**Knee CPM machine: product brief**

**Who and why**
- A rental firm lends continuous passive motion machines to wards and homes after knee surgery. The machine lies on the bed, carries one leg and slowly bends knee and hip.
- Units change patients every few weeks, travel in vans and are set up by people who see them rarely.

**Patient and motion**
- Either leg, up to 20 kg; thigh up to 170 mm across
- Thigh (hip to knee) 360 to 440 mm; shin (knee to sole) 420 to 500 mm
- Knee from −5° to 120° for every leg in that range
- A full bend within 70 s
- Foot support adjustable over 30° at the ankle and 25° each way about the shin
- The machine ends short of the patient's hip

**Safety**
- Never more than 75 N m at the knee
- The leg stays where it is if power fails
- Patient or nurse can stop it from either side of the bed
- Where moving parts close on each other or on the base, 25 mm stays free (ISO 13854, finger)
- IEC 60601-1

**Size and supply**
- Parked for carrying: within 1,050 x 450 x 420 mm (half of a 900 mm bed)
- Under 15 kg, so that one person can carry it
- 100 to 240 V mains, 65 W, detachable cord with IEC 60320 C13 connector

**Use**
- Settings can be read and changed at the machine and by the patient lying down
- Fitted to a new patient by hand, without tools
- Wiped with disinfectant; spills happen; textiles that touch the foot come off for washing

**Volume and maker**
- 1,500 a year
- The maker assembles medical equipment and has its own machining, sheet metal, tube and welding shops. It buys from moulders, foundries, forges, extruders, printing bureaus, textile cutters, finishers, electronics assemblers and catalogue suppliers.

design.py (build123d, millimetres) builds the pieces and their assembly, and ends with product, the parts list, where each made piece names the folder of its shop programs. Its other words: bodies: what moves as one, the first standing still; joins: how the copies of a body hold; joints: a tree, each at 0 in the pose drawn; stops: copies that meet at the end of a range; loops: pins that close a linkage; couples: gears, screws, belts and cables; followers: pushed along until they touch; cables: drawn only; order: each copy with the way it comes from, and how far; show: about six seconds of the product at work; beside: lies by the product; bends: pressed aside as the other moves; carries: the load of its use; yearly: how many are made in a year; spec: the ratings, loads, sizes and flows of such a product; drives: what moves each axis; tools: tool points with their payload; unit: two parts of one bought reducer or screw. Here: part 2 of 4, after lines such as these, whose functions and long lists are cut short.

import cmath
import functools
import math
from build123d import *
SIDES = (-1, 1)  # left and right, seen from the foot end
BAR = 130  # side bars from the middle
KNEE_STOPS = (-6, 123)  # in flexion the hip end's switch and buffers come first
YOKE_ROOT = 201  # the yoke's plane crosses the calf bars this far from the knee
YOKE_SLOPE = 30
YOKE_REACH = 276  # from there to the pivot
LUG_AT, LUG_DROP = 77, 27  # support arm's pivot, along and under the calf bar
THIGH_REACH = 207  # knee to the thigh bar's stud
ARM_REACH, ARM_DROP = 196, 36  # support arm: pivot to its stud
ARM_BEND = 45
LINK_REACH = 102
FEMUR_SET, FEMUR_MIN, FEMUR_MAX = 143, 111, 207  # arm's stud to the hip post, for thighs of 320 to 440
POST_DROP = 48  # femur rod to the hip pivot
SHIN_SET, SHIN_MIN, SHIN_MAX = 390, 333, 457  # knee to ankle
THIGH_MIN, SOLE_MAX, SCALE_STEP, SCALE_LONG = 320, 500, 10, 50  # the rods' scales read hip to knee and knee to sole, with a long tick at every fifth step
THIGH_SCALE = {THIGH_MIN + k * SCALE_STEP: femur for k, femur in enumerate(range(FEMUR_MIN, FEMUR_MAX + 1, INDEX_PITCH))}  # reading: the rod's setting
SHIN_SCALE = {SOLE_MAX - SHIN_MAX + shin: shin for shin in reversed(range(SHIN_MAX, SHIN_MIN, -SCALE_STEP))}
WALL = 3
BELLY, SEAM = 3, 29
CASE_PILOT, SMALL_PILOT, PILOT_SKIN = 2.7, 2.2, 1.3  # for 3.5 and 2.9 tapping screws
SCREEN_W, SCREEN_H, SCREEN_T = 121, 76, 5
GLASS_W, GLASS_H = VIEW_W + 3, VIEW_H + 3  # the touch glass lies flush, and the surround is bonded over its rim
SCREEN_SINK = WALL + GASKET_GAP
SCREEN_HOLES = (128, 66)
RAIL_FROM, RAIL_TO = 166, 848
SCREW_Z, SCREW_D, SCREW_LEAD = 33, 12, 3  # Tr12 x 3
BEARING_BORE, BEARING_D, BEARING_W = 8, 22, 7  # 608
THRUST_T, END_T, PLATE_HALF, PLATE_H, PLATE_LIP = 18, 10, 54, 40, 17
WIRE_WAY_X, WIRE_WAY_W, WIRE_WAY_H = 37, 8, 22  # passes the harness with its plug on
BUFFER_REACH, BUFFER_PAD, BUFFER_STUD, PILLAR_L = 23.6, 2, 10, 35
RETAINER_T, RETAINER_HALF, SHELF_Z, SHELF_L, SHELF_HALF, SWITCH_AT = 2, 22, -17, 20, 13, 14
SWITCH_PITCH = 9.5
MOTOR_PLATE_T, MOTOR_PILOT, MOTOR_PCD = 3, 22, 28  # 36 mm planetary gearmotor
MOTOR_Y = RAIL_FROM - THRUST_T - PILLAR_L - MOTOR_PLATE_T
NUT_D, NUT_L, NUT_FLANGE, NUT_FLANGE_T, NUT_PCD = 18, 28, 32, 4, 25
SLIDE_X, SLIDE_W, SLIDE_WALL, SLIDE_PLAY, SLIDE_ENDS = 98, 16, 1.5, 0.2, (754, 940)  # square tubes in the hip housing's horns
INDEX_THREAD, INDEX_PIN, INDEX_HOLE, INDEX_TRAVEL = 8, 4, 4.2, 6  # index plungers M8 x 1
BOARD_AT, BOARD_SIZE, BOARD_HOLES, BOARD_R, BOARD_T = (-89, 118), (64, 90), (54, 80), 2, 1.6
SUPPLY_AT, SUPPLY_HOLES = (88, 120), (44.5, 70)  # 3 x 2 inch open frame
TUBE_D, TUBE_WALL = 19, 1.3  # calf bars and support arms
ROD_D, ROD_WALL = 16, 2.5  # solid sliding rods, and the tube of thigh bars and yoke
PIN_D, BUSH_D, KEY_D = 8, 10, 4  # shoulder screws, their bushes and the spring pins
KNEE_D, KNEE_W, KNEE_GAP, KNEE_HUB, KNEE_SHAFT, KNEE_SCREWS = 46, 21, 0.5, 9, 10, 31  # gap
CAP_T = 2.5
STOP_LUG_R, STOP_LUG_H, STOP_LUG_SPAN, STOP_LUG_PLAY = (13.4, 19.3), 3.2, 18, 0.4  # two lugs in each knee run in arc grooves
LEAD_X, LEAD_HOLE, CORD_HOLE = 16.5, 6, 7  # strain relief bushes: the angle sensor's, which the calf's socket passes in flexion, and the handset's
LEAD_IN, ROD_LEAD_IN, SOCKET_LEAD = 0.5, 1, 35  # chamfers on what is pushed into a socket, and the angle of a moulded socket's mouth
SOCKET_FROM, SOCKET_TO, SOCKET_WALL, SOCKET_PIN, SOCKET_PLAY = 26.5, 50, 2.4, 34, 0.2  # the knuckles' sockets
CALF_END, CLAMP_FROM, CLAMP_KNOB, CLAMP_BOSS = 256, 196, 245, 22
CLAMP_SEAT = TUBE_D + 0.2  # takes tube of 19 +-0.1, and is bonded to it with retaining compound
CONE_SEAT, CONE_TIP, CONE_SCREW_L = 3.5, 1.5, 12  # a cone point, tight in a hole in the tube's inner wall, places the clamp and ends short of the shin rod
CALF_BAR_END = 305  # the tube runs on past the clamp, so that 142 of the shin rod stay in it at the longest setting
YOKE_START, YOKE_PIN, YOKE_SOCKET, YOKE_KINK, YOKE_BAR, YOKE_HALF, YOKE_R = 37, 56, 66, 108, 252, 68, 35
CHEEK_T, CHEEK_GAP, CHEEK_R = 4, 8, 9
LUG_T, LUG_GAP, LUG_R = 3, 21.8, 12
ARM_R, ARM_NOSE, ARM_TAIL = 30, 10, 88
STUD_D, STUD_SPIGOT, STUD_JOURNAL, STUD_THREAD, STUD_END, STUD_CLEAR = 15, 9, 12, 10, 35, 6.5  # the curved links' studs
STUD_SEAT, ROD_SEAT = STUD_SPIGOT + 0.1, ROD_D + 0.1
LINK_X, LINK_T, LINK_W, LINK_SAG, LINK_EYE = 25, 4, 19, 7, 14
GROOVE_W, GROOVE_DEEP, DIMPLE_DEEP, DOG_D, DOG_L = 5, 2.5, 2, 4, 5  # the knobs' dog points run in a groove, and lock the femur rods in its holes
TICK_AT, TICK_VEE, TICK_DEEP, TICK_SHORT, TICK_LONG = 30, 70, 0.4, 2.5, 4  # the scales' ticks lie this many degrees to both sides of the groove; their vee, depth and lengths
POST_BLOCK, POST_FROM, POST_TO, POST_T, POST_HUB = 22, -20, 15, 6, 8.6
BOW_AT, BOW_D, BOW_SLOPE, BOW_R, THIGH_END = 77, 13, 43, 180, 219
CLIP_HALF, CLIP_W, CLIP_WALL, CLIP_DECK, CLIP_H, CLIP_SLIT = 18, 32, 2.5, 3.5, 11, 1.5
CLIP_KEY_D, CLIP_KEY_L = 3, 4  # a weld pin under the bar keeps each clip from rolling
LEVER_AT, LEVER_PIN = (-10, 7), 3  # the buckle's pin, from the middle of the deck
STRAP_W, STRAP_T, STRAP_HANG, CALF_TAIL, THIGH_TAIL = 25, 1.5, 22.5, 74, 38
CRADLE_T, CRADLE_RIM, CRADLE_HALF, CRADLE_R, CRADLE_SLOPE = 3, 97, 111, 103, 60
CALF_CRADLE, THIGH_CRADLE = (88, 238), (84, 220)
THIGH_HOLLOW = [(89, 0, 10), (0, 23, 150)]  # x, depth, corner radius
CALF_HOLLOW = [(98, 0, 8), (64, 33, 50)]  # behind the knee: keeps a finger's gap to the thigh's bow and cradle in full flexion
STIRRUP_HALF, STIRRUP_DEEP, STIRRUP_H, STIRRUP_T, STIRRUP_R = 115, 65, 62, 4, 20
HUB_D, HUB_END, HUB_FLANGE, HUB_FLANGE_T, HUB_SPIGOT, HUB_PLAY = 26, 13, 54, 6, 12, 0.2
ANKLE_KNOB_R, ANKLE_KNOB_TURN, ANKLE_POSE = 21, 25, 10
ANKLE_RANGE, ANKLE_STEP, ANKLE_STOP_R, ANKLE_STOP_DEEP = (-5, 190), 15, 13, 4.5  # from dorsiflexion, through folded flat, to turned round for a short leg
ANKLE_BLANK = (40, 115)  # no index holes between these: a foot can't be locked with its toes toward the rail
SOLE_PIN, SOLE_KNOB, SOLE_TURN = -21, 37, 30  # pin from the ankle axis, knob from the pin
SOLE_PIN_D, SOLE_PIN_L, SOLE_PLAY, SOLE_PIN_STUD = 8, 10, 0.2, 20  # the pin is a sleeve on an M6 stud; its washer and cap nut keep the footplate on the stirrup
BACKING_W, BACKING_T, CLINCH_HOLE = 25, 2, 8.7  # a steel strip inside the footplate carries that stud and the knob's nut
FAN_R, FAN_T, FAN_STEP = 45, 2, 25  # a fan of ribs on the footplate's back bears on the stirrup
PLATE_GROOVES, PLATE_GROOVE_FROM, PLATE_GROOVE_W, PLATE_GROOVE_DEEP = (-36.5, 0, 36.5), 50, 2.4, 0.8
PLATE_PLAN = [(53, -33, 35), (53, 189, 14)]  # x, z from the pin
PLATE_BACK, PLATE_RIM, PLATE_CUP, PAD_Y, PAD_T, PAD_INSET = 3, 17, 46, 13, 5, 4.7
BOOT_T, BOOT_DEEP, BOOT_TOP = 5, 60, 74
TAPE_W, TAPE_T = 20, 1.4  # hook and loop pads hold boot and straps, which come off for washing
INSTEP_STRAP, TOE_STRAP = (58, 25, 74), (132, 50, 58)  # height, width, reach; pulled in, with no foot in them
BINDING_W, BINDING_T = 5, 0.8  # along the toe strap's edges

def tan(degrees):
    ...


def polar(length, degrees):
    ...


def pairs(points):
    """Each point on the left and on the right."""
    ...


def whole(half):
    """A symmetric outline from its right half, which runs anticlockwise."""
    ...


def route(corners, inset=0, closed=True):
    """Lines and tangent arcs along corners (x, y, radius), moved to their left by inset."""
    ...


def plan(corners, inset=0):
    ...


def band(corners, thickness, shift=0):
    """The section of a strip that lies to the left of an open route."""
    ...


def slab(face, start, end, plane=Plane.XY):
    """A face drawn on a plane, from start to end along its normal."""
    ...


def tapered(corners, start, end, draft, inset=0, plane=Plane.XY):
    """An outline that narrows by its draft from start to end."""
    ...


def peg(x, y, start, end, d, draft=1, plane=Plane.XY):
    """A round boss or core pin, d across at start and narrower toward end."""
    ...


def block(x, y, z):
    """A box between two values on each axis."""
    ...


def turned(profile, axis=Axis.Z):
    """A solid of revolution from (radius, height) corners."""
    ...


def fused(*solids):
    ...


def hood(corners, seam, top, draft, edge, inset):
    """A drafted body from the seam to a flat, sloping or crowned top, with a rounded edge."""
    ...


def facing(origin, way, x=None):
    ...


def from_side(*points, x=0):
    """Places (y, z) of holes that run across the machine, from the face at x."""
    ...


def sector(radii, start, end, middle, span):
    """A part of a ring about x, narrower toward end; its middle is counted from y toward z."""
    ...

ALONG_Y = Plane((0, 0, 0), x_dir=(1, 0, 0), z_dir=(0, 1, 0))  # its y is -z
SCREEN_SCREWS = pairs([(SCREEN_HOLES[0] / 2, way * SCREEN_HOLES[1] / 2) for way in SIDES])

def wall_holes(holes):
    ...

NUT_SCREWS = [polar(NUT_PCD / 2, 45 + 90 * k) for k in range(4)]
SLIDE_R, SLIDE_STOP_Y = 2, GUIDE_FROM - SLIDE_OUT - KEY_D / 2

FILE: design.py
def make_main_board():
    with BuildPart() as board:
        with BuildSketch():
            RectangleRounded(*BOARD_SIZE, BOARD_R)
            with GridLocations(*BOARD_HOLES, 2, 2):
                Circle(1.6, mode=Mode.SUBTRACT)
        extrude(amount=BOARD_T)
    return board.part


# ---- Frame. Pieces of the calf and thigh have the knee axis or their own pivot as origin, and y toward the hip.
def tube(d, wall, start, end):
    """A straight tube along y."""
    with BuildPart() as stock:
        with BuildSketch(ALONG_Y.offset(start)):
            Circle(d / 2)
            Circle(d / 2 - wall, mode=Mode.SUBTRACT)
        extrude(amount=end - start)
        chamfer([end.outer_wire().edge() for end in stock.faces().filter_by(GeomType.PLANE)], LEAD_IN)
    return stock.part


def bent_tube(corners, d, wall, plane=Plane.XY):
    path = plane * route(corners, closed=False)
    with BuildPart() as stock:
        with BuildSketch(Plane(path @ 0, z_dir=path % 0)):
            Circle(d / 2)
            if wall:
                Circle(d / 2 - wall, mode=Mode.SUBTRACT)
        sweep(path=path)
    return stock.part


def across(y, z, d, start=-30, end=30):
    """A hole along x."""
    return peg(y, z, start, end, d, 0, Plane.YZ)


YOKE_PATH = [(-BAR, -YOKE_START, 0), (-BAR, -YOKE_KINK, YOKE_R), (-YOKE_HALF, -YOKE_BAR, YOKE_R), (YOKE_HALF, -YOKE_BAR, YOKE_R), (BAR, -YOKE_KINK, YOKE_R), (BAR, -YOKE_START, 0)]


def make_yoke():
    with BuildPart() as yoke:
        add(bent_tube(YOKE_PATH, ROD_D, ROD_WALL))
        chamfer([end.outer_wire().edge() for end in yoke.faces().filter_by(GeomType.PLANE)], LEAD_IN)
        with from_side((-YOKE_PIN, 0)):
            Hole(KEY_D / 2)
    return yoke.part


def make_clevis_cheek():
    reach = YOKE_REACH - YOKE_BAR
    with BuildPart() as cheek:
        with BuildSketch():
            Circle(CHEEK_R)
            with Locations(((reach - 3) / 2, 0)):
                Rectangle(reach - 3, 2 * CHEEK_R)
            with Locations((reach, 0)):
                Circle(ROD_D / 2, mode=Mode.SUBTRACT)
            Circle(PIN_D / 2 + 0.1, mode=Mode.SUBTRACT)
        extrude(amount=CHEEK_T)
    return cheek.part


YOKE_SOCKET_PLANE = Plane((0, -YOKE_ROOT, 0), x_dir=(1, 0, 0), z_dir=(0, *polar(-1, YOKE_SLOPE)))


def sleeve(d, start, end, plane):
    """A round boss whose ends are shallow cones, so that it leaves a mould that parts along its axis."""
    way = math.copysign(1, end - start)
    return plane * turned([(0, start), (d / 2 - 5, start), (d / 2, start + way * 0.8), (d / 2, end - way * 0.8), (d / 2 - 5, end), (0, end)])


def yoke_clamp_cores():
    """The sand cores of seat and socket, with their prints."""
    return [peg(0, 0, -CALF_END - 12, -CLAMP_FROM + 12, TUBE_D - 2.2, 0, ALONG_Y), peg(0, 0, YOKE_SOCKET + 24, YOKE_START + 1.2, ROD_D - 2.2, 0, YOKE_SOCKET_PLANE)]


def make_yoke_clamp(machined=True):
    tip = YOKE_SOCKET_PLANE.from_local_coords((0, 0, YOKE_SOCKET - 4))
    rib = [(-CLAMP_FROM - 2, -9, 0), (-CALF_END + 4, -9, 0), (tip.Y, tip.Z, 0), (tip.Y + 7, tip.Z - 8, 0)]
    with BuildPart() as clamp:
        add(sleeve(TUBE_D + 7, -CALF_END, -CLAMP_FROM, ALONG_Y))
        add(YOKE_SOCKET_PLANE * turned([(0, YOKE_START - 5), (ROD_D / 2 + 3.5, YOKE_START - 3), (ROD_D / 2 + 3.5, YOKE_SOCKET - 0.8), (ROD_D / 2 - 1.5, YOKE_SOCKET), (0, YOKE_SOCKET)]))
        for side in SIDES:
            add([tapered(rib, 0, side * 2.5, 3, 0, Plane.YZ), peg(-CLAMP_KNOB, 0, 0, side * CLAMP_BOSS, 13.5, 2, Plane.YZ)])
        add(yoke_clamp_cores(), mode=Mode.SUBTRACT)
        add([peg(-CLAMP_KNOB, 0, side * (CLAMP_BOSS + 1), 0, 4.6, 2, Plane.YZ) for side in SIDES], mode=Mode.SUBTRACT)
        if machined:
            with Locations(ALONG_Y.offset(-CALF_END)):
                Hole(CLAMP_SEAT / 2)
            with Locations(YOKE_SOCKET_PLANE.offset(YOKE_SOCKET)):
                CounterSinkHole(ROD_SEAT / 2, ROD_SEAT / 2 + LEAD_IN, YOKE_SOCKET - YOKE_START, 90)
            with from_side((-CLAMP_KNOB, 0)):
                Hole(3)  # M6
            with from_side(tuple(YOKE_SOCKET_PLANE.offset(YOKE_PIN).origin)[1:]):
                Hole(KEY_D / 2)
    return clamp.part


def make_calf_bar():
    with BuildPart() as bar:
        add(tube(TUBE_D, TUBE_WALL, -CALF_BAR_END, -SOCKET_FROM))
        with from_side((-SOCKET_PIN, 0)):
            Hole(KEY_D / 2)
        with from_side((-CLAMP_KNOB, 0), x=TUBE_D / 2):
            CounterBoreHole(CONE_SEAT / 2, STUD_CLEAR / 2, TUBE_D / 2)
    return bar.part


LUG_HOLE = PIN_D + 0.2
LUG_PATH = [(LUG_GAP / 2, -LUG_DROP, 0), (LUG_GAP / 2, -TUBE_D / 2 - LUG_T, LUG_T), (-LUG_GAP / 2, -TUBE_D / 2 - LUG_T, LUG_T), (-LUG_GAP / 2, -LUG_DROP, 0)]


def make_arm_lug():
    with BuildPart() as lug:
        with BuildSketch(Plane.XZ):
            add(band(LUG_PATH, LUG_T, -LUG_T))
        extrude(amount=LUG_R, both=True)
        for side in SIDES:
            with from_side((0, -LUG_DROP), x=side * (LUG_GAP + LUG_T) / 2):
                Cylinder(LUG_R, LUG_T)
                Hole(LUG_HOLE / 2, LUG_T)
    return lug.part


ARM_PATH = [(*polar(-ARM_NOSE, -ARM_BEND), 0), (ARM_DROP / tan(ARM_BEND), -ARM_DROP, ARM_R), (ARM_REACH + ARM_TAIL, -ARM_DROP, 0)]


def support_arm(side):
    with BuildPart() as arm:
        add(bent_tube(ARM_PATH, TUBE_D, TUBE_WALL, Plane.YZ))
        with from_side((0, 0)):
            Hole(BUSH_D / 2)
        with from_side((ARM_REACH, -ARM_DROP), x=side * TUBE_D / 2):
            Hole(STUD_SEAT / 2, TUBE_D / 2)
    return arm.part


def make_left_support_arm():
    return support_arm(-1)


def make_right_support_arm():
    return support_arm(1)


def stud_profile(seat):
    """Radius and distance from the tube's axis: spigot, chamfer, body, the link's journal, relief, M10 x 1."""
    shoulder, r, journal = LINK_X + LINK_T + 0.3, STUD_THREAD / 2, STUD_JOURNAL / 2 - 0.025
    return [(STUD_SPIGOT / 2, seat - 1.2), (STUD_SPIGOT / 2, seat), (STUD_D / 2 - 1.5, seat), (STUD_D / 2, seat + 1.5), (STUD_D / 2, LINK_X), (journal, LINK_X), (journal, shoulder), (r - 0.7, shoulder), (r - 0.7, shoulder + 1.5), (r, shoulder + 1.5), (r, STUD_END - 0.7), (r - 0.7, STUD_END)]


STUD_TAP = 12
STUD_TAP_END = stud_profile(TUBE_D / 2)[0][1] + STUD_TAP


def make_clamp_stud():
    outside = stud_profile(TUBE_D / 2)
    with BuildPart() as stud:
        with BuildSketch(Plane.XZ):
            Polygon((0, outside[0][1]), *outside, (0, STUD_END), align=None)
        revolve(axis=Axis.Z)
        with Locations((0, 0, STUD_END)):
            CounterBoreHole(3, STUD_CLEAR / 2, STUD_END - STUD_TAP_END)  # M6 at the inner end, so that the knob's stud is held next to the femur rod
    return stud.part


def make_link_stud():
    outside = stud_profile(ROD_D / 2)
    with BuildPart() as stud:
        with BuildSketch(Plane.XZ):
            Polygon((0, outside[0][1]), *outside, (0, STUD_END), align=None)
        revolve(axis=Axis.Z)
        with Locations((0, 0, outside[0][1])):
            Hole(3, STUD_TAP)  # M6
    return stud.part


def make_curved_link():
    with BuildPart() as link:
        with BuildSketch():
            SlotArc(Edge.make_three_point_arc((0, 0), (LINK_REACH / 2, LINK_SAG), (LINK_REACH, 0)), LINK_W)
            with Locations((0, 0), (LINK_REACH, 0)):
                Circle(LINK_EYE / 2, mode=Mode.SUBTRACT)
        extrude(amount=LINK_T)
    return link.part


def grooved_rod(start, end, groove, ticks):
    """A sliding rod along y, pinned at y = 0; the knob's stud runs in the groove on +x and stops at its ends. Its scale is read at the tube's mouth."""
    with BuildPart() as rod:
        with BuildSketch(ALONG_Y.offset(start)):
            Circle(ROD_D / 2)
        extrude(amount=end - start)
        chamfer(rod.edges().filter_by(GeomType.CIRCLE), ROD_LEAD_IN)
        with BuildSketch(Plane.YZ.offset(ROD_D / 2)):
            SlotCenterPoint((sum(groove) / 2, 0), (groove[0], 0), GROOVE_W)
        extrude(amount=-GROOVE_DEEP, mode=Mode.SUBTRACT)
        for side in SIDES:
            for step, length in ((SCALE_STEP, TICK_SHORT), (SCALE_LONG, TICK_LONG)):
                with BuildSketch(Plane.XY.rotated((0, side * TICK_AT, 0)).offset(side * TICK_LONG / 2)):
                    with Locations(*[(ROD_D / 2 - TICK_DEEP, y) for reading, y in ticks.items() if not reading % step]):
                        Polygon((0, 0), *[polar(2 * TICK_DEEP, way * TICK_VEE / 2) for way in SIDES], align=None)
                extrude(amount=-side * length, mode=Mode.SUBTRACT)
    return rod.part


STUD_ROOM = (GROOVE_W - DOG_D) / 2 - 0.2
FEMUR_ROD, FEMUR_GROOVE = (-FEMUR_MAX - 8, POST_TO - 5), (-FEMUR_MAX + STUD_ROOM, -FEMUR_MIN - STUD_ROOM)
SHIN_ROD, SHIN_GROOVE = (-8, SHIN_MIN - SOCKET_PIN - 5), (SHIN_MIN - CLAMP_KNOB + STUD_ROOM, SHIN_MAX - CLAMP_KNOB - STUD_ROOM)
DIMPLES = [(-femur, 0) for femur in THIGH_SCALE.values()]
FEMUR_TICKS = {reading: ARM_TAIL - femur for reading, femur in THIGH_SCALE.items()}
SHIN_TICKS = {reading: shin - CALF_BAR_END for reading, shin in SHIN_SCALE.items()}


def make_femur_rod():
    with BuildPart() as rod:
        add(grooved_rod(*FEMUR_ROD, FEMUR_GROOVE, FEMUR_TICKS))
        with from_side(*DIMPLES, x=ROD_D / 2):
            Hole(INDEX_HOLE / 2, GROOVE_DEEP + DIMPLE_DEEP)
        with from_side((0, 0)):
            Hole(KEY_D / 2)
    return rod.part


def make_shin_rod():
    with BuildPart() as rod:
        add(grooved_rod(*SHIN_ROD, SHIN_GROOVE, SHIN_TICKS))
        Hole(KEY_D / 2)
    return rod.part


def hip_post_core():
    return peg(0, -POST_DROP, POST_FROM - 1, FEMUR_ROD[1] + 0.5, ROD_D - 0.4, 1, ALONG_Y)


def make_hip_post(machined=True):
    h = POST_BLOCK / 2
    block = [(POST_FROM, POST_DROP - h, 2), (POST_TO, POST_DROP - h, 2), (POST_TO, POST_DROP + h, 2), (POST_FROM, POST_DROP + h, 2)]
    leg = [(-10, 0, 0), (10, 0, 0), (8, POST_DROP - h + 2, 0), (-8, POST_DROP - h + 2, 0)]
    with BuildPart() as post:
        for side in SIDES:
            add([tapered(block, 0, side * h, 1.5, 0, Plane.YZ), tapered(leg, 0, side * POST_T / 2, 3, 0, Plane.YZ), peg(0, 0, 0, side * POST_HUB / 2, 21, 3, Plane.YZ)])
        add([hip_post_core(), *[peg(0, 0, side * POST_HUB, 0, BUSH_D - 0.2, 3, Plane.YZ) for side in SIDES]], mode=Mode.SUBTRACT)
        if machined:
            with Locations(facing((0, POST_FROM, POST_DROP), (0, -1, 0))):
                CounterSinkHole(ROD_SEAT / 2, ROD_SEAT / 2 + LEAD_IN, FEMUR_ROD[1] - POST_FROM, 90)
            with from_side((0, 0)):
                Hole(BUSH_D / 2)
            with from_side((0, POST_DROP)):
                Hole(KEY_D / 2)
    return post.part


def make_thigh_bar():
    with BuildPart() as bar:
        add(tube(ROD_D, ROD_WALL, SOCKET_FROM, THIGH_END))
        with from_side((SOCKET_PIN, 0)):
            Hole(KEY_D / 2)
        with from_side((THIGH_REACH, 0), x=ROD_D / 2):
            CounterBoreHole(STUD_CLEAR / 2, STUD_SEAT / 2, ROD_D / 2)
    return bar.part


BOW_END = (BAR - polar(4, BOW_SLOPE)[0], -polar(4, BOW_SLOPE)[1])
BOW_PATH = [(-BOW_END[0], BOW_END[1], 0), (0, -BAR * tan(BOW_SLOPE), BOW_R), (*BOW_END, 0)]


def make_thigh_bow():
    with BuildPart() as bow:
        add(bent_tube(BOW_PATH, BOW_D, 0))
        with Locations(*pairs([(BAR, 0)])):
            Hole(ROD_D / 2)  # coped to the thigh bars
    return bow.part


def knuckle_core(d):
    """What the mould's slide leaves hollow: the tube's seat with its lead-in, and the neck behind it."""
    neck = peg(0, 0, KNEE_D / 2 - 6, SOCKET_FROM + 1, d - 0.4, -1, ALONG_Y).split(Plane.YZ.offset(KNEE_GAP / 2 + WALL))
    mouth = peg(0, 0, SOCKET_TO - 1, SOCKET_TO + 1, d + SOCKET_PLAY, -SOCKET_LEAD, ALONG_Y)
    return fused(peg(0, 0, SOCKET_FROM, SOCKET_TO, d + SOCKET_PLAY, -0.5, ALONG_Y), mouth, neck.cut(peg(0, 0, 0, KNEE_W, KNEE_D, 0, Plane.YZ)).solid())


CALF_BORE, THIGH_BORE = KNEE_SHAFT - 0.03, KNEE_SHAFT + 0.2


def knuckle(d, bore, drilled):
    """Half a knee hinge: a cup on +x, with a socket for a tube of diameter d along +y."""
    floor, r = KNEE_GAP / 2, d / 2 + SOCKET_WALL
    with BuildPart() as cup:
        add(peg(0, 0, floor, KNEE_W, KNEE_D, 1, Plane.YZ))
        add(ALONG_Y * turned([(0, KNEE_D / 2 + 0.4), (r, KNEE_D / 2 + 1.2), (r, SOCKET_TO), (0, SOCKET_TO)]))
        add(peg(0, 0, KNEE_D / 2 - 7, KNEE_D / 2 + 2, 2 * r, 0, ALONG_Y).split(Plane.YZ.offset(floor)))
        add(peg(0, 0, floor + WALL, KNEE_W + 1, KNEE_D - 2 * WALL, -1, Plane.YZ), mode=Mode.SUBTRACT)
        add(peg(0, 0, floor + 1, KNEE_HUB, KNEE_SHAFT + 6, 1, Plane.YZ))
        add([peg(y, 0, floor + 1, KNEE_W, 6.2, 0.6, Plane.YZ) for y in (-KNEE_SCREWS / 2, KNEE_SCREWS / 2)])
        add([tapered([(y - 1.5, -1.2, 0), (y + 1.5, -1.2, 0), (y + 1.5, 1.2, 0), (y - 1.5, 1.2, 0)], floor + 1, KNEE_W - 4, 0.6, 0, Plane.YZ) for y in (3.6 - KNEE_D / 2, KNEE_D / 2 - 3.6)])  # ribs from the bosses to the wall
        for y in (-KNEE_SCREWS / 2, KNEE_SCREWS / 2):
            add([peg(y, 0, KNEE_W, KNEE_W - 9, SMALL_PILOT + 0.1, 0.5, Plane.YZ), peg(y, 0, floor, KNEE_W - 11.5, 3.2, 1, Plane.YZ)], mode=Mode.SUBTRACT)  # pilot, and the boss's root cored out
        add([peg(0, 0, KNEE_HUB, 0, KNEE_SHAFT - 0.5, 1, Plane.YZ), knuckle_core(d)], mode=Mode.SUBTRACT)
        if drilled:
            with from_side((SOCKET_PIN, 0)):
                Hole(KEY_D / 2)
            with from_side((0, 0)):
                Hole(bore / 2)
    return cup.part


STOP_LUG_AT = 90 - sum(KNEE_STOPS) / 2  # so that the grooves lie square to the thigh bar
LEAD_SEAT = Plane((LEAD_X, 0, 0.2 - KNEE_D / 2), x_dir=(1, 0, 0), z_dir=(0, 0, -1))

def stop_grooves(grown=0):
    radii, span = (STOP_LUG_R[0] - STOP_LUG_PLAY - grown, STOP_LUG_R[1] + STOP_LUG_PLAY + min(grown, 1)), KNEE_STOPS[1] - KNEE_STOPS[0] + STOP_LUG_SPAN
    return [sector(radii, KNEE_GAP / 2, KNEE_GAP / 2 + STOP_LUG_H + grown, way * 90, span + 7 * grown) for way in SIDES]


def make_calf_knuckle(drilled=True):
    with BuildPart() as cup:
        add(knuckle(TUBE_D, CALF_BORE, drilled))
        add([sector(STOP_LUG_R, KNEE_GAP / 2, KNEE_GAP / 2 - STOP_LUG_H, turn - STOP_LUG_AT, STOP_LUG_SPAN) for turn in (0, 180)])
        if drilled:
            with from_side((0, 0), x=KNEE_HUB):
                CounterSinkHole(CALF_BORE / 2, KNEE_SHAFT / 2 + LEAD_IN, KNEE_HUB, 90)  # leads the knee pin in
    return cup.part


def make_thigh_knuckle(drilled=True):
    with BuildPart() as cup:
        add([knuckle(ROD_D, THIGH_BORE, drilled), *stop_grooves(2.2)])
        add(stop_grooves(), mode=Mode.SUBTRACT)
    return cup.part


def make_sensor_knuckle():
    """The right thigh knuckle. It holds the angle sensor's case, so that the lead stays on the thigh and doesn't cross the joint."""
    with BuildPart() as cup:
        add(make_thigh_knuckle())
        add(wall_holes([(LEAD_SEAT, LEAD_HOLE)]), mode=Mode.SUBTRACT)
    return cup.part


def make_knee_cap():
    with BuildPart() as cap:
        add(peg(0, 0, 0, CAP_T, KNEE_D - 0.7, 1))
        fillet(cap.edges().sort_by(Axis.Z)[-1], 1.5)
        add(peg(0, 0, 0, -3, 14, 2))  # keeps the angle sensor on its shaft
        add(peg(0, 0, -3, 0, 10, 2), mode=Mode.SUBTRACT)
        with Locations(*pairs([(KNEE_SCREWS / 2, 0)])):
            Hole(1.7)
    return cap.part


KNEE_GROOVE, SENSOR_FROM, SENSOR_SHAFT, SENSOR_FLAT, KNEE_PIN_END = KNEE_HUB + 0.2, 12.5, 6, 2, 19
KNEE_PIN_PROFILE = [(7, -KNEE_HUB - 2), (7, -KNEE_HUB), (KNEE_SHAFT / 2, -KNEE_HUB), (KNEE_SHAFT / 2, KNEE_GROOVE), (4, KNEE_GROOVE), (4, KNEE_GROOVE + 1.1), (KNEE_SHAFT / 2, KNEE_GROOVE + 1.1), (KNEE_SHAFT / 2, SENSOR_FROM - 0.5), (KNEE_SHAFT / 2 - 0.5, SENSOR_FROM), (SENSOR_SHAFT / 2, SENSOR_FROM), (SENSOR_SHAFT / 2, KNEE_PIN_END - 0.4), (SENSOR_SHAFT / 2 - 0.4, KNEE_PIN_END)]


def make_knee_pin():
    with BuildPart() as pin:
        with BuildSketch(Plane.XZ):
            Polygon((0, KNEE_PIN_PROFILE[0][1]), *KNEE_PIN_PROFILE, (0, KNEE_PIN_END), align=None)
        revolve(axis=Axis.Z)
        with Locations((0, SENSOR_FLAT + 2, SENSOR_FROM + 5)):
            Box(10, 4, 10, mode=Mode.SUBTRACT)  # the flat that turns the angle sensor
    return pin.part


def clip_core(d, end=CLIP_W / 2):
    """What the mould's slide leaves hollow: the bar's seat, the keyway and the slit."""
    slots = [whole([(width / 2, 0, 0), (width / 2, d / 2 + deep, 0)]) for width, deep in ((CLIP_SLIT, 12), (CLIP_KEY_D + 0.2, CLIP_KEY_L + 0.2))]
    return fused(peg(0, 0, -CLIP_W / 2, end, d, 0, ALONG_Y), *[slab(plan(slot), -CLIP_W / 2, end, ALONG_Y) for slot in slots])


CLIP_SCREW, CLIP_EAR = 7, 4


def strap_clip(d, drilled):
    """A split collar on a bar, with the deck and cheeks of a cam buckle on top."""
    deck, w, inner = d / 2 + CLIP_DECK, CLIP_W / 2, STRAP_W / 2 + 0.5
    channel = [(-w, deck - CLIP_WALL, 1.5), (w, deck - CLIP_WALL, 1.5), (w, deck + CLIP_H, 1), (inner, deck + CLIP_H, 0), (inner, deck, 0), (-inner, deck, 0), (-inner, deck + CLIP_H, 0), (-w, deck + CLIP_H, 1)]
    ear = whole([(5, -d / 2 - CLIP_SCREW - 4, 3), (5, -d / 2, 0)])
    with BuildPart() as clip:
        add(sleeve(d + 2 * CLIP_WALL, -w + 3, w - 3, ALONG_Y))
        for side in SIDES:
            add([tapered(channel, 0, side * CLIP_HALF, 0.6, 0, Plane.YZ), tapered(ear, 0, side * CLIP_EAR, 2, 0, Plane.YZ)])
        add(peg(0, -d / 2 - CLIP_SCREW, 0, -CLIP_EAR - 7, 6.4, 2, Plane.YZ))
        add([clip_core(d), across(0, -d / 2 - CLIP_SCREW, 3.2, 0, 10), across(0, -d / 2 - CLIP_SCREW, SMALL_PILOT, -12, 0)], mode=Mode.SUBTRACT)
        if drilled:
            add(peg(LEVER_AT[0], -deck - LEVER_AT[1], -w, w, LEVER_PIN, 0, ALONG_Y), mode=Mode.SUBTRACT)
    return clip.part


def make_calf_clip(drilled=True):
    return strap_clip(TUBE_D, drilled)


def make_thigh_clip(drilled=True):
    return strap_clip(ROD_D, drilled)


# The cam's teeth bite up to 0.65 into the webbing, past dead centre: the webbing's push and the strap's pull both press the lid onto the clip's cheeks.
WEB, LID, LID_T, LID_L = STRAP_T - LEVER_AT[1], CLIP_H - LEVER_AT[1], 2.6, CLIP_HALF - LEVER_AT[0]
TEETH = [(-2.7, WEB - 0.3, 0), (-2.1, WEB + 0.1, 0), (-1.4, WEB - 0.65, 0), (-0.8, WEB + 0.1, 0), (-0.2, WEB - 0.4, 0)]
LEVER_PLAN = [(-4.2, -3, 2), *TEETH, (3.4, -3, 2), (4.5, LID, 1), (8, LID, 0), (8, LID + LID_T, 0), (-4.2, LID + LID_T, 5)]
LID_PLAN = [(6, LID, 0), (LID_L, LID, 0.4), (LID_L, LID + LID_T, 2), (6, LID + LID_T, 0)]


def make_clip_lever():
    with BuildPart() as lever:
        add([tapered(outline, 0, side * width / 2, 0.5) for outline, width in ((LEVER_PLAN, STRAP_W), (LID_PLAN, CLIP_W)) for side in SIDES])
        add([peg(0, 0, side * (STRAP_W / 2 + 1), 0, LEVER_PIN + 0.35, 0.5) for side in SIDES], mode=Mode.SUBTRACT)
    return lever.part


# The underside of a cradle, which is the top of its straps; z = 0 is the top of the webbing in the clips.
TROUGH = [(-CRADLE_RIM, 0, 6), (0, -CRADLE_RIM * tan(CRADLE_SLOPE), CRADLE_R), (CRADLE_RIM, 0, 6)]


def cradle(length, hollow):
    with BuildPart() as shell:
        with BuildSketch(Plane.XZ):
            add(band([(-CRADLE_HALF, 0, 0), *TROUGH, (CRADLE_HALF, 0, 0)], CRADLE_T))
        extrude(amount=length / 2 + 1, both=True)
        dip = [(x, length / 2 - depth, radius) for x, depth, radius in hollow]
        add(tapered(whole([(CRADLE_HALF - 0.5, -length / 2, 6), (CRADLE_HALF - 0.5, length / 2, 6), *dip]), -70, 5, 0.6, -0.7), mode=Mode.INTERSECT)
    return shell.part


def make_calf_cradle():
    return cradle(CALF_CRADLE[1] - CALF_CRADLE[0], CALF_HOLLOW)


def make_thigh_cradle():
    return cradle(THIGH_CRADLE[1] - THIGH_CRADLE[0], THIGH_HOLLOW)


def strap_path(tail):
    return [(-BAR - STRAP_HANG, -tail, 0), (-BAR - STRAP_HANG, 0, 4), *TROUGH, (BAR + STRAP_HANG, 0, 4), (BAR + STRAP_HANG, -tail, 0)]


def webbing_strap(path, width, thickness=STRAP_T, under=0):
    with BuildPart() as strap:
        with BuildSketch(Plane.XZ):
            add(band(path, thickness, -under - thickness))
        extrude(amount=width / 2, both=True)
    return strap.part


def make_calf_strap():
    return webbing_strap(strap_path(CALF_TAIL), STRAP_W)


def make_thigh_strap():
    return webbing_strap(strap_path(THIGH_TAIL), STRAP_W)


# ---- Foot unit
HUB_FACE = STIRRUP_HALF + HUB_PLAY - BAR  # along the ankle axis, from the shin rod
HUB_FOOT = HUB_FACE - STIRRUP_T - 2 * HUB_PLAY
HUB_PROFILE = [(HUB_SPIGOT / 2 - 0.4, HUB_FOOT), (HUB_SPIGOT / 2, HUB_FOOT + 0.4), (HUB_SPIGOT / 2, HUB_FACE), (HUB_FLANGE / 2, HUB_FACE), (HUB_FLANGE / 2, HUB_FACE + HUB_FLANGE_T - 1), (HUB_FLANGE / 2 - 1, HUB_FACE + HUB_FLANGE_T), (HUB_D / 2, HUB_FACE + HUB_FLANGE_T), (HUB_D / 2, HUB_END - 1), (HUB_D / 2 - 1, HUB_END)]
HUB_KNOBS = [polar(ANKLE_KNOB_R, 270 + way * ANKLE_KNOB_TURN) for way in SIDES]


def make_ankle_hub():
    with BuildPart() as hub:
        with BuildSketch(Plane.XZ):
            Polygon((0, HUB_FOOT), *HUB_PROFILE, (0, HUB_END), align=None)
        revolve(axis=Axis.Z)
        with Locations(ALONG_Y.offset(HUB_D / 2)):
            Hole(ROD_SEAT / 2, HUB_D / 2 - SHIN_ROD[0])
        with from_side((0, 0)):
            Hole(KEY_D / 2)
        with Locations((0, 0, HUB_FOOT)):
            Hole(3, -ROD_D / 2 + 2 - HUB_FOOT)  # M6
        with Locations(Plane.XY.offset(HUB_FACE)):
            with Locations(*HUB_KNOBS):
                Hole(INDEX_THREAD / 2, HUB_FLANGE_T)  # M8 x 1: the plunger takes the lower hole, on either side
            with Locations((0, ANKLE_STOP_R)):
                Hole(KEY_D / 2, ANKLE_STOP_DEEP)
    return hub.part


STIRRUP_PATH = [(-STIRRUP_HALF, 0, 0), (-STIRRUP_HALF, -STIRRUP_DEEP, STIRRUP_R + STIRRUP_T), (STIRRUP_HALF, -STIRRUP_DEEP, STIRRUP_R + STIRRUP_T), (STIRRUP_HALF, 0, 0)]


def stirrup_openings():
    """The footplate's pin hole and the curved slot for its knob."""
    with BuildSketch() as openings:
        with Locations((0, SOLE_PIN)):
            Circle(SOLE_PIN_D / 2 + 0.1)
        SlotArc(Edge.make_circle(SOLE_KNOB, Plane((0, SOLE_PIN, 0)), 90 - SOLE_TURN, 90 + SOLE_TURN), 6.4)
    return openings.faces()


def ear_openings():
    """The hub's hole, and the curved slot whose ends stop the ankle."""
    with BuildSketch() as openings:
        Circle(HUB_SPIGOT / 2 + 0.1)
        SlotArc(Edge.make_circle(ANKLE_STOP_R, Plane.XY, -ANKLE_RANGE[1], -ANKLE_RANGE[0]), KEY_D + 0.4)
    return openings.faces()


ANKLE_HOLES = [polar(ANKLE_KNOB_R, 180 + ANKLE_KNOB_TURN - ankle) for ankle in range(ANKLE_RANGE[0], ANKLE_RANGE[1] + 1, ANKLE_STEP) if not ANKLE_BLANK[0] < ankle < ANKLE_BLANK[1]]


def make_stirrup():
    with BuildPart() as stirrup:
        with BuildSketch():
            add(band(STIRRUP_PATH, STIRRUP_T))
        extrude(amount=STIRRUP_H / 2, both=True)
        for side in SIDES:
            with from_side((0, 0), x=side * (STIRRUP_HALF - STIRRUP_T / 2)):
                Cylinder(STIRRUP_H / 2, STIRRUP_T)
        with BuildSketch(Plane.YZ):
            add(ear_openings())
            with Locations(*ANKLE_HOLES):
                Circle(INDEX_HOLE / 2)
        extrude(amount=BAR, both=True, mode=Mode.SUBTRACT)
        with BuildSketch(Plane.XZ.offset(STIRRUP_DEEP)):
            add(stirrup_openings())
        extrude(amount=-STIRRUP_T, mode=Mode.SUBTRACT)
    return stirrup.part


# The footplate's pieces lie on their backs: x across, y toward the toes, z toward the knee, the origin at the pin on the stirrup's face.
PLATE_RIM_LINE = [(-60, PLATE_CUP, 0), (20, PLATE_CUP, 15), (50, PLATE_RIM, 15), (220, PLATE_RIM, 0)]
PLATE_BORES = [(0, SOLE_PIN_D + 0.2), (SOLE_KNOB, STUD_CLEAR)]  # y, hole
BACKING_Z = SOLE_PIN_L - STIRRUP_T - SOLE_PLAY


@functools.cache
def footplate_skin(inset):
    return hood(whole(PLATE_PLAN), PLATE_CUP + 5, PLATE_BACK, 1, 11, inset)


def beyond_rim():
    return slab(plan([*PLATE_RIM_LINE, (220, 90, 0), (-60, 90, 0)]), -90, 90, Plane.YZ)


def plate_fan():
    """Five spokes from the pin and the arc that joins their ends. It lies on the stirrup at every turn of the foot."""
    root, half, lean = PLATE_BACK + 0.5, FAN_T / 2, 0.15
    spoke = tapered(whole([(half, SOLE_PIN_D / 2 + 1.5, 0), (half, FAN_R + 0.2, 0)]), root, 0, 1.5, -lean)
    section = Face(Wire.make_polygon([(0, FAN_R - FAN_T, 0), (0, FAN_R, 0), (0, FAN_R + lean, root), (0, FAN_R - FAN_T - lean, root)]))
    return [Rot(0, 0, -2 * FAN_STEP) * Solid.revolve(section, 4 * FAN_STEP, Axis.Z), *[Rot(0, 0, k * FAN_STEP) * spoke for k in range(-2, 3)]]


def plate_grooves():
    """Lines up the back and over the toe."""
    toe, half = PLATE_PLAN[-1][1] + 1, PLATE_GROOVE_W / 2
    strips = [Pos(x, 0) * tapered(whole([(half, PLATE_GROOVE_FROM, 0), (half, toe, 0)]), PLATE_BACK - 1, PLATE_RIM + 1, 2) for x in PLATE_GROOVES]
    return [strip.cut(footplate_skin(PLATE_GROOVE_DEEP)).solid() for strip in strips]


BACKING_PLAN = whole([(BACKING_W / 2, y, 8) for y in (-BACKING_W / 2, SOLE_KNOB + BACKING_W / 2)])


def make_footplate():
    floor = PLATE_BACK + WALL
    with BuildPart() as plate:
        add(footplate_skin(0))
        add([footplate_skin(WALL), beyond_rim()], mode=Mode.SUBTRACT)
        add([tapered([(x - 1, -12, 0), (x + 1, -12, 0), (x + 1, 174, 0), (x - 1, 174, 0)], floor - 0.5, PAD_Y, 1) for x in (-34, -14, 14, 34)])  # ribs under the sole pad
        add([*plate_fan(), *[peg(0, y, PLATE_BACK + 1, 0, d + 2 * WALL, 2) for y, d in PLATE_BORES]])
        add([*plate_grooves(), *[peg(0, y, 0, floor, d, 0) for y, d in PLATE_BORES]], mode=Mode.SUBTRACT)
        add(tapered(BACKING_PLAN, floor + 0.5, BACKING_Z, 5, -0.3), mode=Mode.SUBTRACT)  # the backing's seat
    return plate.part


def make_footplate_backing():
    with BuildPart() as backing:
        with BuildSketch():
            add(plan(BACKING_PLAN))
            Circle(3, mode=Mode.SUBTRACT)  # self-clinching stud M6
            with Locations((0, SOLE_KNOB)):
                Circle(CLINCH_HOLE / 2, mode=Mode.SUBTRACT)  # self-clinching nut M6
        extrude(amount=BACKING_T)
    return backing.part


def make_sole_pad():
    with BuildPart() as pad:
        with BuildSketch():
            add(plan(whole(PLATE_PLAN), PAD_INSET))
        extrude(amount=PAD_T)
    return pad.part


BOOT_HALF = PLATE_PLAN[0][0] - PAD_INSET
BOOT_PATH = [(-BOOT_HALF, BOOT_TOP, 0), (-BOOT_HALF, PLATE_PLAN[0][1] + WALL + 0.3, 32), (BOOT_HALF, PLATE_PLAN[0][1] + WALL + 0.3, 32), (BOOT_HALF, BOOT_TOP, 0)]
BOOT_H, BOOT_CORNER = BOOT_DEEP - PAD_Y - PAD_T, 30


def make_boot():  # the heel cuff is one band of quilted fabric
    with BuildPart() as boot:
        with BuildSketch():
            add(band(BOOT_PATH, BOOT_T))
        extrude(amount=BOOT_H)
        fillet(boot.edges().filter_by(Axis.X).group_by(Axis.Y)[-1].group_by(Axis.Z)[-1], BOOT_CORNER)
    return boot.part


def loop_path(reach):
    """A strap round the footplate and the foot, with hooks on one face and loops on the other: its ends lap and hold."""
    half, back = PLATE_PLAN[0][0] + 0.2, PLATE_BACK - TAPE_T
    return [(28, reach, 0), (-half, reach, 24), (-half, back, 11), (half, back, 11), (half, reach + STRAP_T + 0.1, 24), (-28, reach + STRAP_T + 0.1, 0)]


def make_instep_strap():
    return webbing_strap(loop_path(INSTEP_STRAP[2]), INSTEP_STRAP[1])


def make_toe_strap():
    return webbing_strap(loop_path(TOE_STRAP[2]), TOE_STRAP[1])


def binding_path():
    """The toe strap's outer run, from the end of its first bend."""
    (x, z, radius), *rest = loop_path(TOE_STRAP[2])[1:]
    return [(x, z - radius, 0), *rest]


def make_strap_binding():
    return webbing_strap(binding_path(), BINDING_W, BINDING_T, STRAP_T)


# ---- Bought parts. A screw's origin is the face under its head.
def hexagon(flats, start, end):
    return slab(plan([(*polar(flats / math.sqrt(3), 60 * k), 0) for k in range(6)]), start, end)


def shank(d, length, top=0):
    return [(0, -length), (0.39 * d, -length), (d / 2, 0.11 * d - length), (d / 2, top)]


@functools.cache
def screw(profile, key, deep):
    top = max(z for _, z in profile)
    with BuildPart() as part:
        add(turned(profile))
        add(hexagon(key, top - deep, top), mode=Mode.SUBTRACT)
    return part.part


def make_button_screw(d, length):  # ISO 7380
    r, h, key = {3: (2.85, 1.65, 2), 4: (3.8, 2.2, 2.5), 6: (5.25, 3.3, 4)}[d]
    return screw((*shank(d, length), (r, 0), (r, 0.15 * h), (0.9 * r, 0.4 * h), (0.68 * r, 0.76 * h), (0.45 * r, h), (0, h)), key, 0.6 * h)


def make_cap_screw(d, length):  # ISO 4762
    r, key = {2: (1.9, 1.5), 5: (4.25, 4)}[d]
    return screw((*shank(d, length), (r, 0), (r, 0.9 * d), (r - 0.08 * d, d), (0, d)), key, 0.55 * d)


def make_countersunk_screw(d, length):  # ISO 10642
    return screw((*shank(d, length, -0.62 * d), (1.12 * d - 0.01, 0), (0, 0)), {3: 2, 4: 2.5}[d], 0.4 * d)


def make_set_screw(d, length):  # ISO 4026
    return screw((*shank(d, length), (0, 0)), d / 2, 0.45 * d)


def make_cone_screw(d, length):  # ISO 4027
    return screw(((0, -length), (CONE_TIP / 2, -length), (d / 2, (d - CONE_TIP) / 2 - length), (d / 2, 0), (0, 0)), d / 2, 0.45 * d)


def make_shoulder_screw(length):  # ISO 7379 8 x M6, standing on the end of its shoulder
    d, thread, reach, r, h = PIN_D, 6, 11, 6.5, 5.5
    return screw((*shank(thread, reach, -2.5), (0.38 * thread, -2.5), (0.38 * thread, 0), (d / 2, 0), (d / 2, length), (r, length), (r, length + h - 0.5), (r - 0.5, length + h), (0, length + h)), d / 2, 0.6 * h)


@functools.cache
def make_tapping_screw(d, length):
    r, h = 0.945 * d, 0.83 * d
    with BuildPart() as part:
        add(turned([(0, -length), (0.1 * d, -length), (d / 2, 0.8 * d - length), (d / 2, 0), (r, 0), (r, 0.58 * h), (0.67 * r, h), (0, h)]))
        with Locations((0, 0, h)):
            for turn in (0, 90):
                Box(d, 0.22 * d, 1.2 * h, rotation=(0, 0, turn), mode=Mode.SUBTRACT)
    return part.part


@functools.cache
def make_nut(d, flats, height, collar=0):
    r, edge = flats / math.sqrt(3), 0.06 * flats
    with BuildPart() as nut:
        add(turned([(d / 2, 0), (flats / 2 - 0.05, 0), (r + 0.05, edge), (r + 0.05, height - edge), (flats / 2 - 0.05, height), (d / 2, height)]))
        add(hexagon(flats, 0, height), mode=Mode.INTERSECT)
        if collar:
            add(turned([(d / 2, height), (0.47 * flats, height), (0.4 * flats, height + collar), (d / 2, height + collar)]))
    return nut.part


@functools.cache
def make_ring(bore, outside, start, end):
    """A washer, shim, spacer, insert or bearing ring."""
    with BuildPart() as ring:
        with BuildSketch(Plane.XY.offset(start)):
            Circle(outside / 2)
            Circle(bore / 2, mode=Mode.SUBTRACT)
        extrude(amount=end - start)
    return ring.part


@functools.cache
def lathed(*profile):
    with BuildPart() as part:
        add(turned(profile))
    return part.part


def make_flanged_bush(length):
    return lathed((PIN_D / 2 + 0.03, 1), (7.5, 1), (7.5, 0), (BUSH_D / 2, 0), (BUSH_D / 2, 1.8 - length), (BUSH_D / 2 - 0.45, 1 - length), (PIN_D / 2 + 0.03, 1 - length))


def make_rubber_foot():
    return lathed((0, -BELLY), (8.4, -BELLY), (10, 0), (0, 0))


def make_lock_washer():  # DIN 127 B M4, pressed flat
    with BuildPart() as washer:
        add(make_ring(4.6, 7.6, 0, 0.9))
        with Locations(Location((3.8, 0, 0.45), (30, 0, 0))):
            Box(3.8, 0.28, 3.6, mode=Mode.SUBTRACT)
    return washer.part


def make_earth_stud():
    return lathed((0, 0), (2, 0), (2, 11.5), (1.55, 12), (0, 12))


def make_sole_stud():
    return lathed((0, 0), (3, 0), (3, SOLE_PIN_STUD - 0.6), (2.4, SOLE_PIN_STUD), (0, SOLE_PIN_STUD))


def make_clinch_nut():
    return lathed((3, -0.9), (CLINCH_HOLE / 2, -0.9), (CLINCH_HOLE / 2, 0), (5.5, 0), (5.5, 4), (3, 4))


def make_cap_nut():  # DIN 1587 M6
    r, hex_h, deep, high = 4.75, 4.8, 7.2, 12
    with BuildPart() as nut:
        add([make_nut(6, 10, hex_h), peg(0, 0, hex_h, high - r, 2 * r, 0)])
        with Locations((0, 0, high - r)):
            Sphere(r, arc_size1=0, align=(Align.CENTER, Align.CENTER, Align.MIN))
        add(peg(0, 0, 0, deep, 6, 0), mode=Mode.SUBTRACT)
    return nut.part


def make_tube_plug():
    return lathed((0, -8), (5, -8), (ROD_D / 2 - ROD_WALL + 0.045, -7), (ROD_D / 2 - ROD_WALL + 0.045, 0), (ROD_D / 2, 0), (ROD_D / 2, 1.5), (ROD_D / 2 - 1.5, 3), (0, 3))


def make_buffer():
    with BuildPart() as buffer:
        top = BUFFER_REACH - RETAINER_T
        add([turned([*shank(4, BUFFER_STUD), (0, 0)]), hexagon(7, 0, top - BUFFER_PAD), peg(0, 0, top - BUFFER_PAD, top, 6.5, 5)])
    return buffer.part


def make_slide_plug():
    with BuildPart() as plug:
        for size, radius, start, end in ((SLIDE_W, SLIDE_R, 0, 3), (SLIDE_W - 2 * SLIDE_WALL + 0.09, 0.6, -7, 0)):
            with BuildSketch(Plane.XY.offset(start)):
                RectangleRounded(size, size, radius)
            extrude(amount=end - start)
        chamfer(plug.edges().group_by(Axis.Z)[0], LEAD_IN)
    return plug.part


def make_harness_bush():
    with BuildPart() as bush:
        for grown, start, end, mode in ((1.6, 0, 1, Mode.ADD), (0.09, -END_T, 0, Mode.ADD), (-2, -END_T, 1, Mode.SUBTRACT)):
            with BuildSketch(Plane.XY.offset(start)):
                SlotOverall(WIRE_WAY_H + grown, WIRE_WAY_W + grown, rotation=90)
            extrude(amount=end - start, mode=mode)
    return bush.part


def make_tape_pad():
    with BuildPart() as pad:
        add(block((-TAPE_W / 2, TAPE_W / 2), (-TAPE_W / 2, TAPE_W / 2), (0, TAPE_T)))
    return pad.part


def make_clip_key():
    return lathed((0, -0.04), (CLIP_KEY_D / 2, -0.04), (CLIP_KEY_D / 2, CLIP_KEY_L - 0.3), (CLIP_KEY_D / 2 - 0.3, CLIP_KEY_L), (0, CLIP_KEY_L))


def make_wire_bush(hole, bore, length):
    return lathed((bore / 2, 1), (hole / 2 + 1, 1), (hole / 2 + 1, 0), (hole / 2 + 0.045, 0), (hole / 2 + 0.045, 0.5 - length), (hole / 2 - 0.25, -length), (bore / 2, -length))


def make_cord_bush(hole):
    r = hole / 2 - 0.05
    return lathed((2.1, 5), (r + 0.2, 5), (r + 1, 0), (r, 0), (r, -WALL - 0.1), (r + 0.45, -WALL - 0.1), (r - 0.5, -WALL - 4), (2.1, -WALL - 4))


@functools.cache
def make_spring_pin(length, d=KEY_D):
    with BuildPart() as pin:
        r = d / 2
        add(turned([(0.6 * r, 0), (0.8 * r, 0), (r, -0.75), (r, 0.75 - length), (0.8 * r, -length), (0.6 * r, -length)]))
        add(block((-0.24, 0.24), (-r, 0), (-length, 0)), mode=Mode.SUBTRACT)
    return pin.part


def make_e_clip():
    with BuildPart() as clip:
        with BuildSketch():
            Circle(8)
            Circle(4, mode=Mode.SUBTRACT)
            Polygon((0, -3.2), (0, 3.2), (9, 3.7), (9, -3.7), align=None, mode=Mode.SUBTRACT)
        extrude(amount=1)
    return clip.part


def make_pillar():
    with BuildPart() as pillar:
        add([hexagon(7, 0, PILLAR_L), turned([*shank(4, 8), (0, 0)])])
        add(peg(0, 0, PILLAR_L, PILLAR_L - 8, 4, 0), mode=Mode.SUBTRACT)
    return pillar.part


STAR_D, STAR_HUB, STAR_H = 32, 10, 21  # DIN 6336


@functools.cache
def make_star_grip():
    with BuildPart() as grip:
        with BuildSketch(Plane.XY.offset(STAR_HUB)) as star:
            Circle(STAR_D / 2)
            with PolarLocations(0.54 * STAR_D, 6):
                Circle(0.19 * STAR_D, mode=Mode.SUBTRACT)
            fillet(star.vertices(), 1.8)
        extrude(amount=STAR_H - STAR_HUB)
        fillet(grip.faces().sort_by(Axis.Z)[-1].edges(), 1.4)
        add(peg(0, 0, 0, STAR_HUB, 12, 0))
        add(peg(0, 0, 0, 12, 7, 0), mode=Mode.SUBTRACT)
    return grip.part


SHIN_STUD, FEMUR_STUD, SOLE_STUD = 20, 35, 18


def make_knob_stud(length, dog=True):
    tip = [(0, -length), (DOG_D / 2 - 0.3, -length), (DOG_D / 2, 0.3 - length), (DOG_D / 2, DOG_L - length), (3, DOG_L + 1 - length), (3, 0)]
    return lathed(*(tip if dog else shank(6, length)), (3.5, 0), (3.5, 12), (0, 12))


INDEX_GRIP, INDEX_STEM = HUB_FLANGE_T, 23


@functools.cache
def make_index_body():
    r = INDEX_THREAD / 2
    with BuildPart() as body:
        add([turned([(0, -INDEX_GRIP), (r - 0.6, -INDEX_GRIP), (r, 0.6 - INDEX_GRIP), (r, 0), (4.5, 0), (4.5, INDEX_STEM - 0.3), (0, INDEX_STEM - 0.3)]), hexagon(10, 0, 5)])
        Hole(INDEX_PIN / 2 + 0.03)
    return body.part


def make_index_knob():
    r, tip = INDEX_PIN / 2, -INDEX_GRIP - INDEX_TRAVEL + 0.1
    return lathed((0, tip), (r - 0.4, tip), (r, tip + 0.4), (r, INDEX_STEM), (10, INDEX_STEM), (11, INDEX_STEM + 1), (11, INDEX_STEM + 7.5), (9.5, INDEX_STEM + 9), (0, INDEX_STEM + 9))


# The gearmotor, coupling and lead screw have the gearbox's face as origin, and z toward the hip.
GEARBOX_L, MOTOR_L, ENCODER_L, MOTOR_D, SHAFT_D, SHAFT_L = 33, 57, 6, 36, 8, 20
MOTOR_SCREWS = [polar(MOTOR_PCD / 2, 45 + 90 * k) for k in range(4)]
COUPLING_FROM, COUPLING_TO, COUPLING_D, SCREW_END_D = 9, 31, 20, 6  # Oldham coupling: its disc slides on two crossed tenons, so that the gearmotor needn't be aligned to the screw
COUPLING_HUB, COUPLING_EYE, COUPLING_PLAY, TENON_W, TENON_H = 7.5, 10, 0.2, 5, 2.5  # both shafts end free in the disc's eye
COUPLING_SCREWS = [(COUPLING_FROM + COUPLING_HUB / 2, SHAFT_D / 2 - 1), (COUPLING_TO - COUPLING_HUB / 2, SCREW_END_D / 2 - 0.5)]  # z, the flat's distance from the axis
SCREW_FROM, SCREW_TO = RAIL_FROM - MOTOR_Y, RAIL_TO - MOTOR_Y
SPACER_AT = SCREW_FROM - 2 * BEARING_W - 5


def make_gearbox():
    with BuildPart() as box:
        add([peg(0, 0, -GEARBOX_L, 0, MOTOR_D, 0), peg(0, 0, 0, 2.5, MOTOR_PILOT, 0)])
        add([peg(0, 0, -7, 3, SHAFT_D + 0.2, 0), *[peg(x, y, -7, 0, 3, 0) for x, y in MOTOR_SCREWS]], mode=Mode.SUBTRACT)
    return box.part


def make_motor():
    end = -GEARBOX_L - MOTOR_L
    with BuildPart() as motor:
        add(peg(0, 0, end, -GEARBOX_L, MOTOR_D - 0.2, 0))
        fillet(motor.edges().group_by(Axis.Z)[0], 1)
        add([peg(0, 0, end - ENCODER_L, end, 20, 0), *[block((x - 0.25, x + 0.25), (-1.6, 1.6), (end - 5, end)) for x in (-12, 12)]])
    return motor.part


def make_motor_shaft():
    with BuildPart() as shaft:
        add(peg(0, 0, -7, SHAFT_L, SHAFT_D, 0))
        add(block((-5, 5), (COUPLING_SCREWS[0][1], 5), (5, SHAFT_L)), mode=Mode.SUBTRACT)
    return shaft.part


def coupling_hub(end, way, bore, turn):
    """A hub from its outer face at end, with its tenon and the thread of its set screw."""
    with BuildPart() as hub:
        with BuildSketch(Plane.XY.offset(end)):
            Circle(COUPLING_D / 2)
        extrude(amount=way * COUPLING_HUB)
        with BuildSketch(Plane.XY.offset(end + way * COUPLING_HUB)):
            Circle(COUPLING_D / 2)
            Rectangle(COUPLING_D, TENON_W, rotation=turn, mode=Mode.INTERSECT)
        extrude(amount=way * TENON_H)
        with Locations((0, 0, end)):
            Hole(bore / 2)
        add(peg(0, -end - way * COUPLING_HUB / 2, 0, COUPLING_D, 4, 0, ALONG_Y), mode=Mode.SUBTRACT)  # M4
    return hub.part


def make_coupling():
    return coupling_hub(COUPLING_FROM, 1, SHAFT_D, 0)


def make_coupling_driven_hub():
    return coupling_hub(COUPLING_TO, -1, SCREW_END_D, 90)


def make_coupling_disc():
    near, far = COUPLING_FROM + COUPLING_HUB + COUPLING_PLAY, COUPLING_TO - COUPLING_HUB - COUPLING_PLAY
    with BuildPart() as disc:
        add(make_ring(COUPLING_EYE, COUPLING_D, near, far))
        for z, turn in ((near, 0), (far, 90)):
            with Locations((0, 0, z)):
                Box(2 * COUPLING_D, TENON_W, 2 * TENON_H, rotation=(0, 0, turn), mode=Mode.SUBTRACT)
    return disc.part


def make_lead_screw():
    end, journal, r = SCREW_END_D / 2, BEARING_BORE / 2, SCREW_D / 2
    with BuildPart() as spindle:
        add(turned([(0, SHAFT_L + 1), (end, SHAFT_L + 1), (end, COUPLING_TO + 1), (journal, COUPLING_TO + 1), (journal, SCREW_FROM), (r, SCREW_FROM), (r, SCREW_TO - 0.5), (journal, SCREW_TO - 0.5), (journal, SCREW_TO + BEARING_W + 1), (0, SCREW_TO + BEARING_W + 1)]))
        add(block((-5, 5), (COUPLING_SCREWS[1][1], 5), (SHAFT_L, COUPLING_TO - 1)), mode=Mode.SUBTRACT)
    return spindle.part


def make_lead_nut():
    with BuildPart() as nut:
        add([peg(0, 0, NUT_FLANGE_T - NUT_L, 0, NUT_D, 0), peg(0, 0, 0, NUT_FLANGE_T, NUT_FLANGE, 0)])
        Hole(SCREW_D / 2 + 0.05)
        with Locations(*[(x, y, NUT_FLANGE_T) for x, y in NUT_SCREWS]):
            CounterSinkHole(1.7, 3.35, NUT_FLANGE_T, 90)
    return nut.part


SWITCH_T, PLUNGER_AT, PLUNGER_TRAVEL = 6.4, (-2.5, 11.4), 3.5  # it trips after 0.8
PLUNGER_FOOT = 6.1
SPARE_TAG, TAG_GAP = 0.8, 1.6  # the unused middle tag, and the room between the tags and the shelf

@functools.cache
def make_limit_switch():
    with BuildPart() as case:
        add([block((-9.9, 9.9), (-2.9, 7.3), (0, SWITCH_T)), *[block((x - 0.25, x + 0.25), (-9.3, -2.9), (TAG_GAP, 4.8)) for x in (-8, SPARE_TAG, 8)]])
        add([peg(PLUNGER_AT[0], -SWITCH_T / 2, PLUNGER_FOOT - PLUNGER_TRAVEL, 8, 2.1, 0, ALONG_Y), *[peg(side * SWITCH_PITCH / 2, 0, 0, SWITCH_T, 2.35, 0) for side in SIDES]], mode=Mode.SUBTRACT)
    return case.part


def make_limit_plunger():
    with BuildPart() as plunger:
        add(peg(PLUNGER_AT[0], -SWITCH_T / 2, PLUNGER_FOOT, PLUNGER_AT[1], 2, 0, ALONG_Y))
    return plunger.part


def make_angle_sensor():
    """A hollow-shaft potentiometer; its fork straddles a boss of the knuckle, so that it floats on the knee pin."""
    with BuildPart() as case:
        with BuildSketch():
            Circle(10)
            with Locations((10, 0)):
                Rectangle(14, 10)
            with Locations((KNEE_SCREWS / 2, 0)):
                Circle(3.05, mode=Mode.SUBTRACT)
            Circle(5.55, mode=Mode.SUBTRACT)
        extrude(amount=5)
    return case.part


def make_sensor_rotor():
    with BuildPart() as rotor:
        add(peg(0, 0, 0, 5, 11, 0))
        add(peg(0, 0, 0, 5, SENSOR_SHAFT + 0.04, 0).split(Plane.XZ.offset(-SENSOR_FLAT - 0.02)), mode=Mode.SUBTRACT)
    return rotor.part


@functools.cache
def make_screen_glass():
    with BuildPart() as glass:
        add([block((-SCREEN_W / 2, SCREEN_W / 2), (-SCREEN_H / 2, SCREEN_H / 2), (-SCREEN_T, 0)), slab(plan(whole([(GLASS_W / 2, way * GLASS_H / 2, 2) for way in SIDES])), 0, SCREEN_SINK)])
    return glass.part


SCREEN_PLUG = (-45, 0, -SCREEN_T - BOARD_T - 2.5)


@functools.cache
def make_screen_board():
    back = -SCREEN_T - BOARD_T
    with BuildPart() as board:
        with BuildSketch(Plane.XY.offset(back)):
            RectangleRounded(SCREEN_HOLES[0] + 8, SCREEN_H, 3)
            with Locations(*SCREEN_SCREWS):
                Circle(1.6, mode=Mode.SUBTRACT)
        extrude(amount=BOARD_T)
        add([block((-10, 10), (-10, 10), (back - 1.5, back)), block((SCREEN_PLUG[0], SCREEN_PLUG[0] + 8), (-6, 6), (back - 5, back))])  # controller, and the 4-way plug
    return board.part


SUPPLY_SIZE, SUPPLY_PLUG = (51, 76), 34


def make_supply():
    """Mains enters at -y."""
    with BuildPart() as supply:
        with BuildSketch():
            Rectangle(*SUPPLY_SIZE)
            with GridLocations(*SUPPLY_HOLES, 2, 2):
                Circle(1.6, mode=Mode.SUBTRACT)
        extrude(amount=BOARD_T)
        add([block((-14, 14), (-2, 18), (BOARD_T, 24)), block((4, 16), (-27, -15), (BOARD_T, 18)), peg(-10, -14, BOARD_T, 23, 14, 0), *[peg(x, 24, BOARD_T, 19, 8, 0) for x in (-9, 9)]])  # transformer, choke, capacitors
        add([block((-7, 7), (way * SUPPLY_PLUG - 3, way * SUPPLY_PLUG + 3), (BOARD_T, 12)) for way in SIDES])
    return supply.part


@functools.cache
def make_fuse_holder():
    """Its lug takes one M3 screw; the cover with the fuse pulls off upward."""
    with BuildPart() as holder:
        add([block((-6, 6), (-5, 38), (0, 3)), block((-6, 6), (6, 38), (3, 18)), *[block((-2.4, 2.4), (y - 0.4, y + 0.4), (18, 25)) for y in (9, 35)]])
        Hole(1.7)
    return holder.part


def make_earth_tag():
    with BuildPart() as tag:
        add([peg(0, 0, 0, 0.8, 8, 0), block((0, 8), (-1.5, 1.5), (0, 0.8)), peg(0, 2.15, 7, 17, 4.3, 0, Plane.YZ)])
        Hole(2.15)
    return tag.part


C14_MOUTH = [(12.3, -8.3, 0), (12.3, 3.3, 0), (7.3, 8.3, 0)]  # IEC 60320
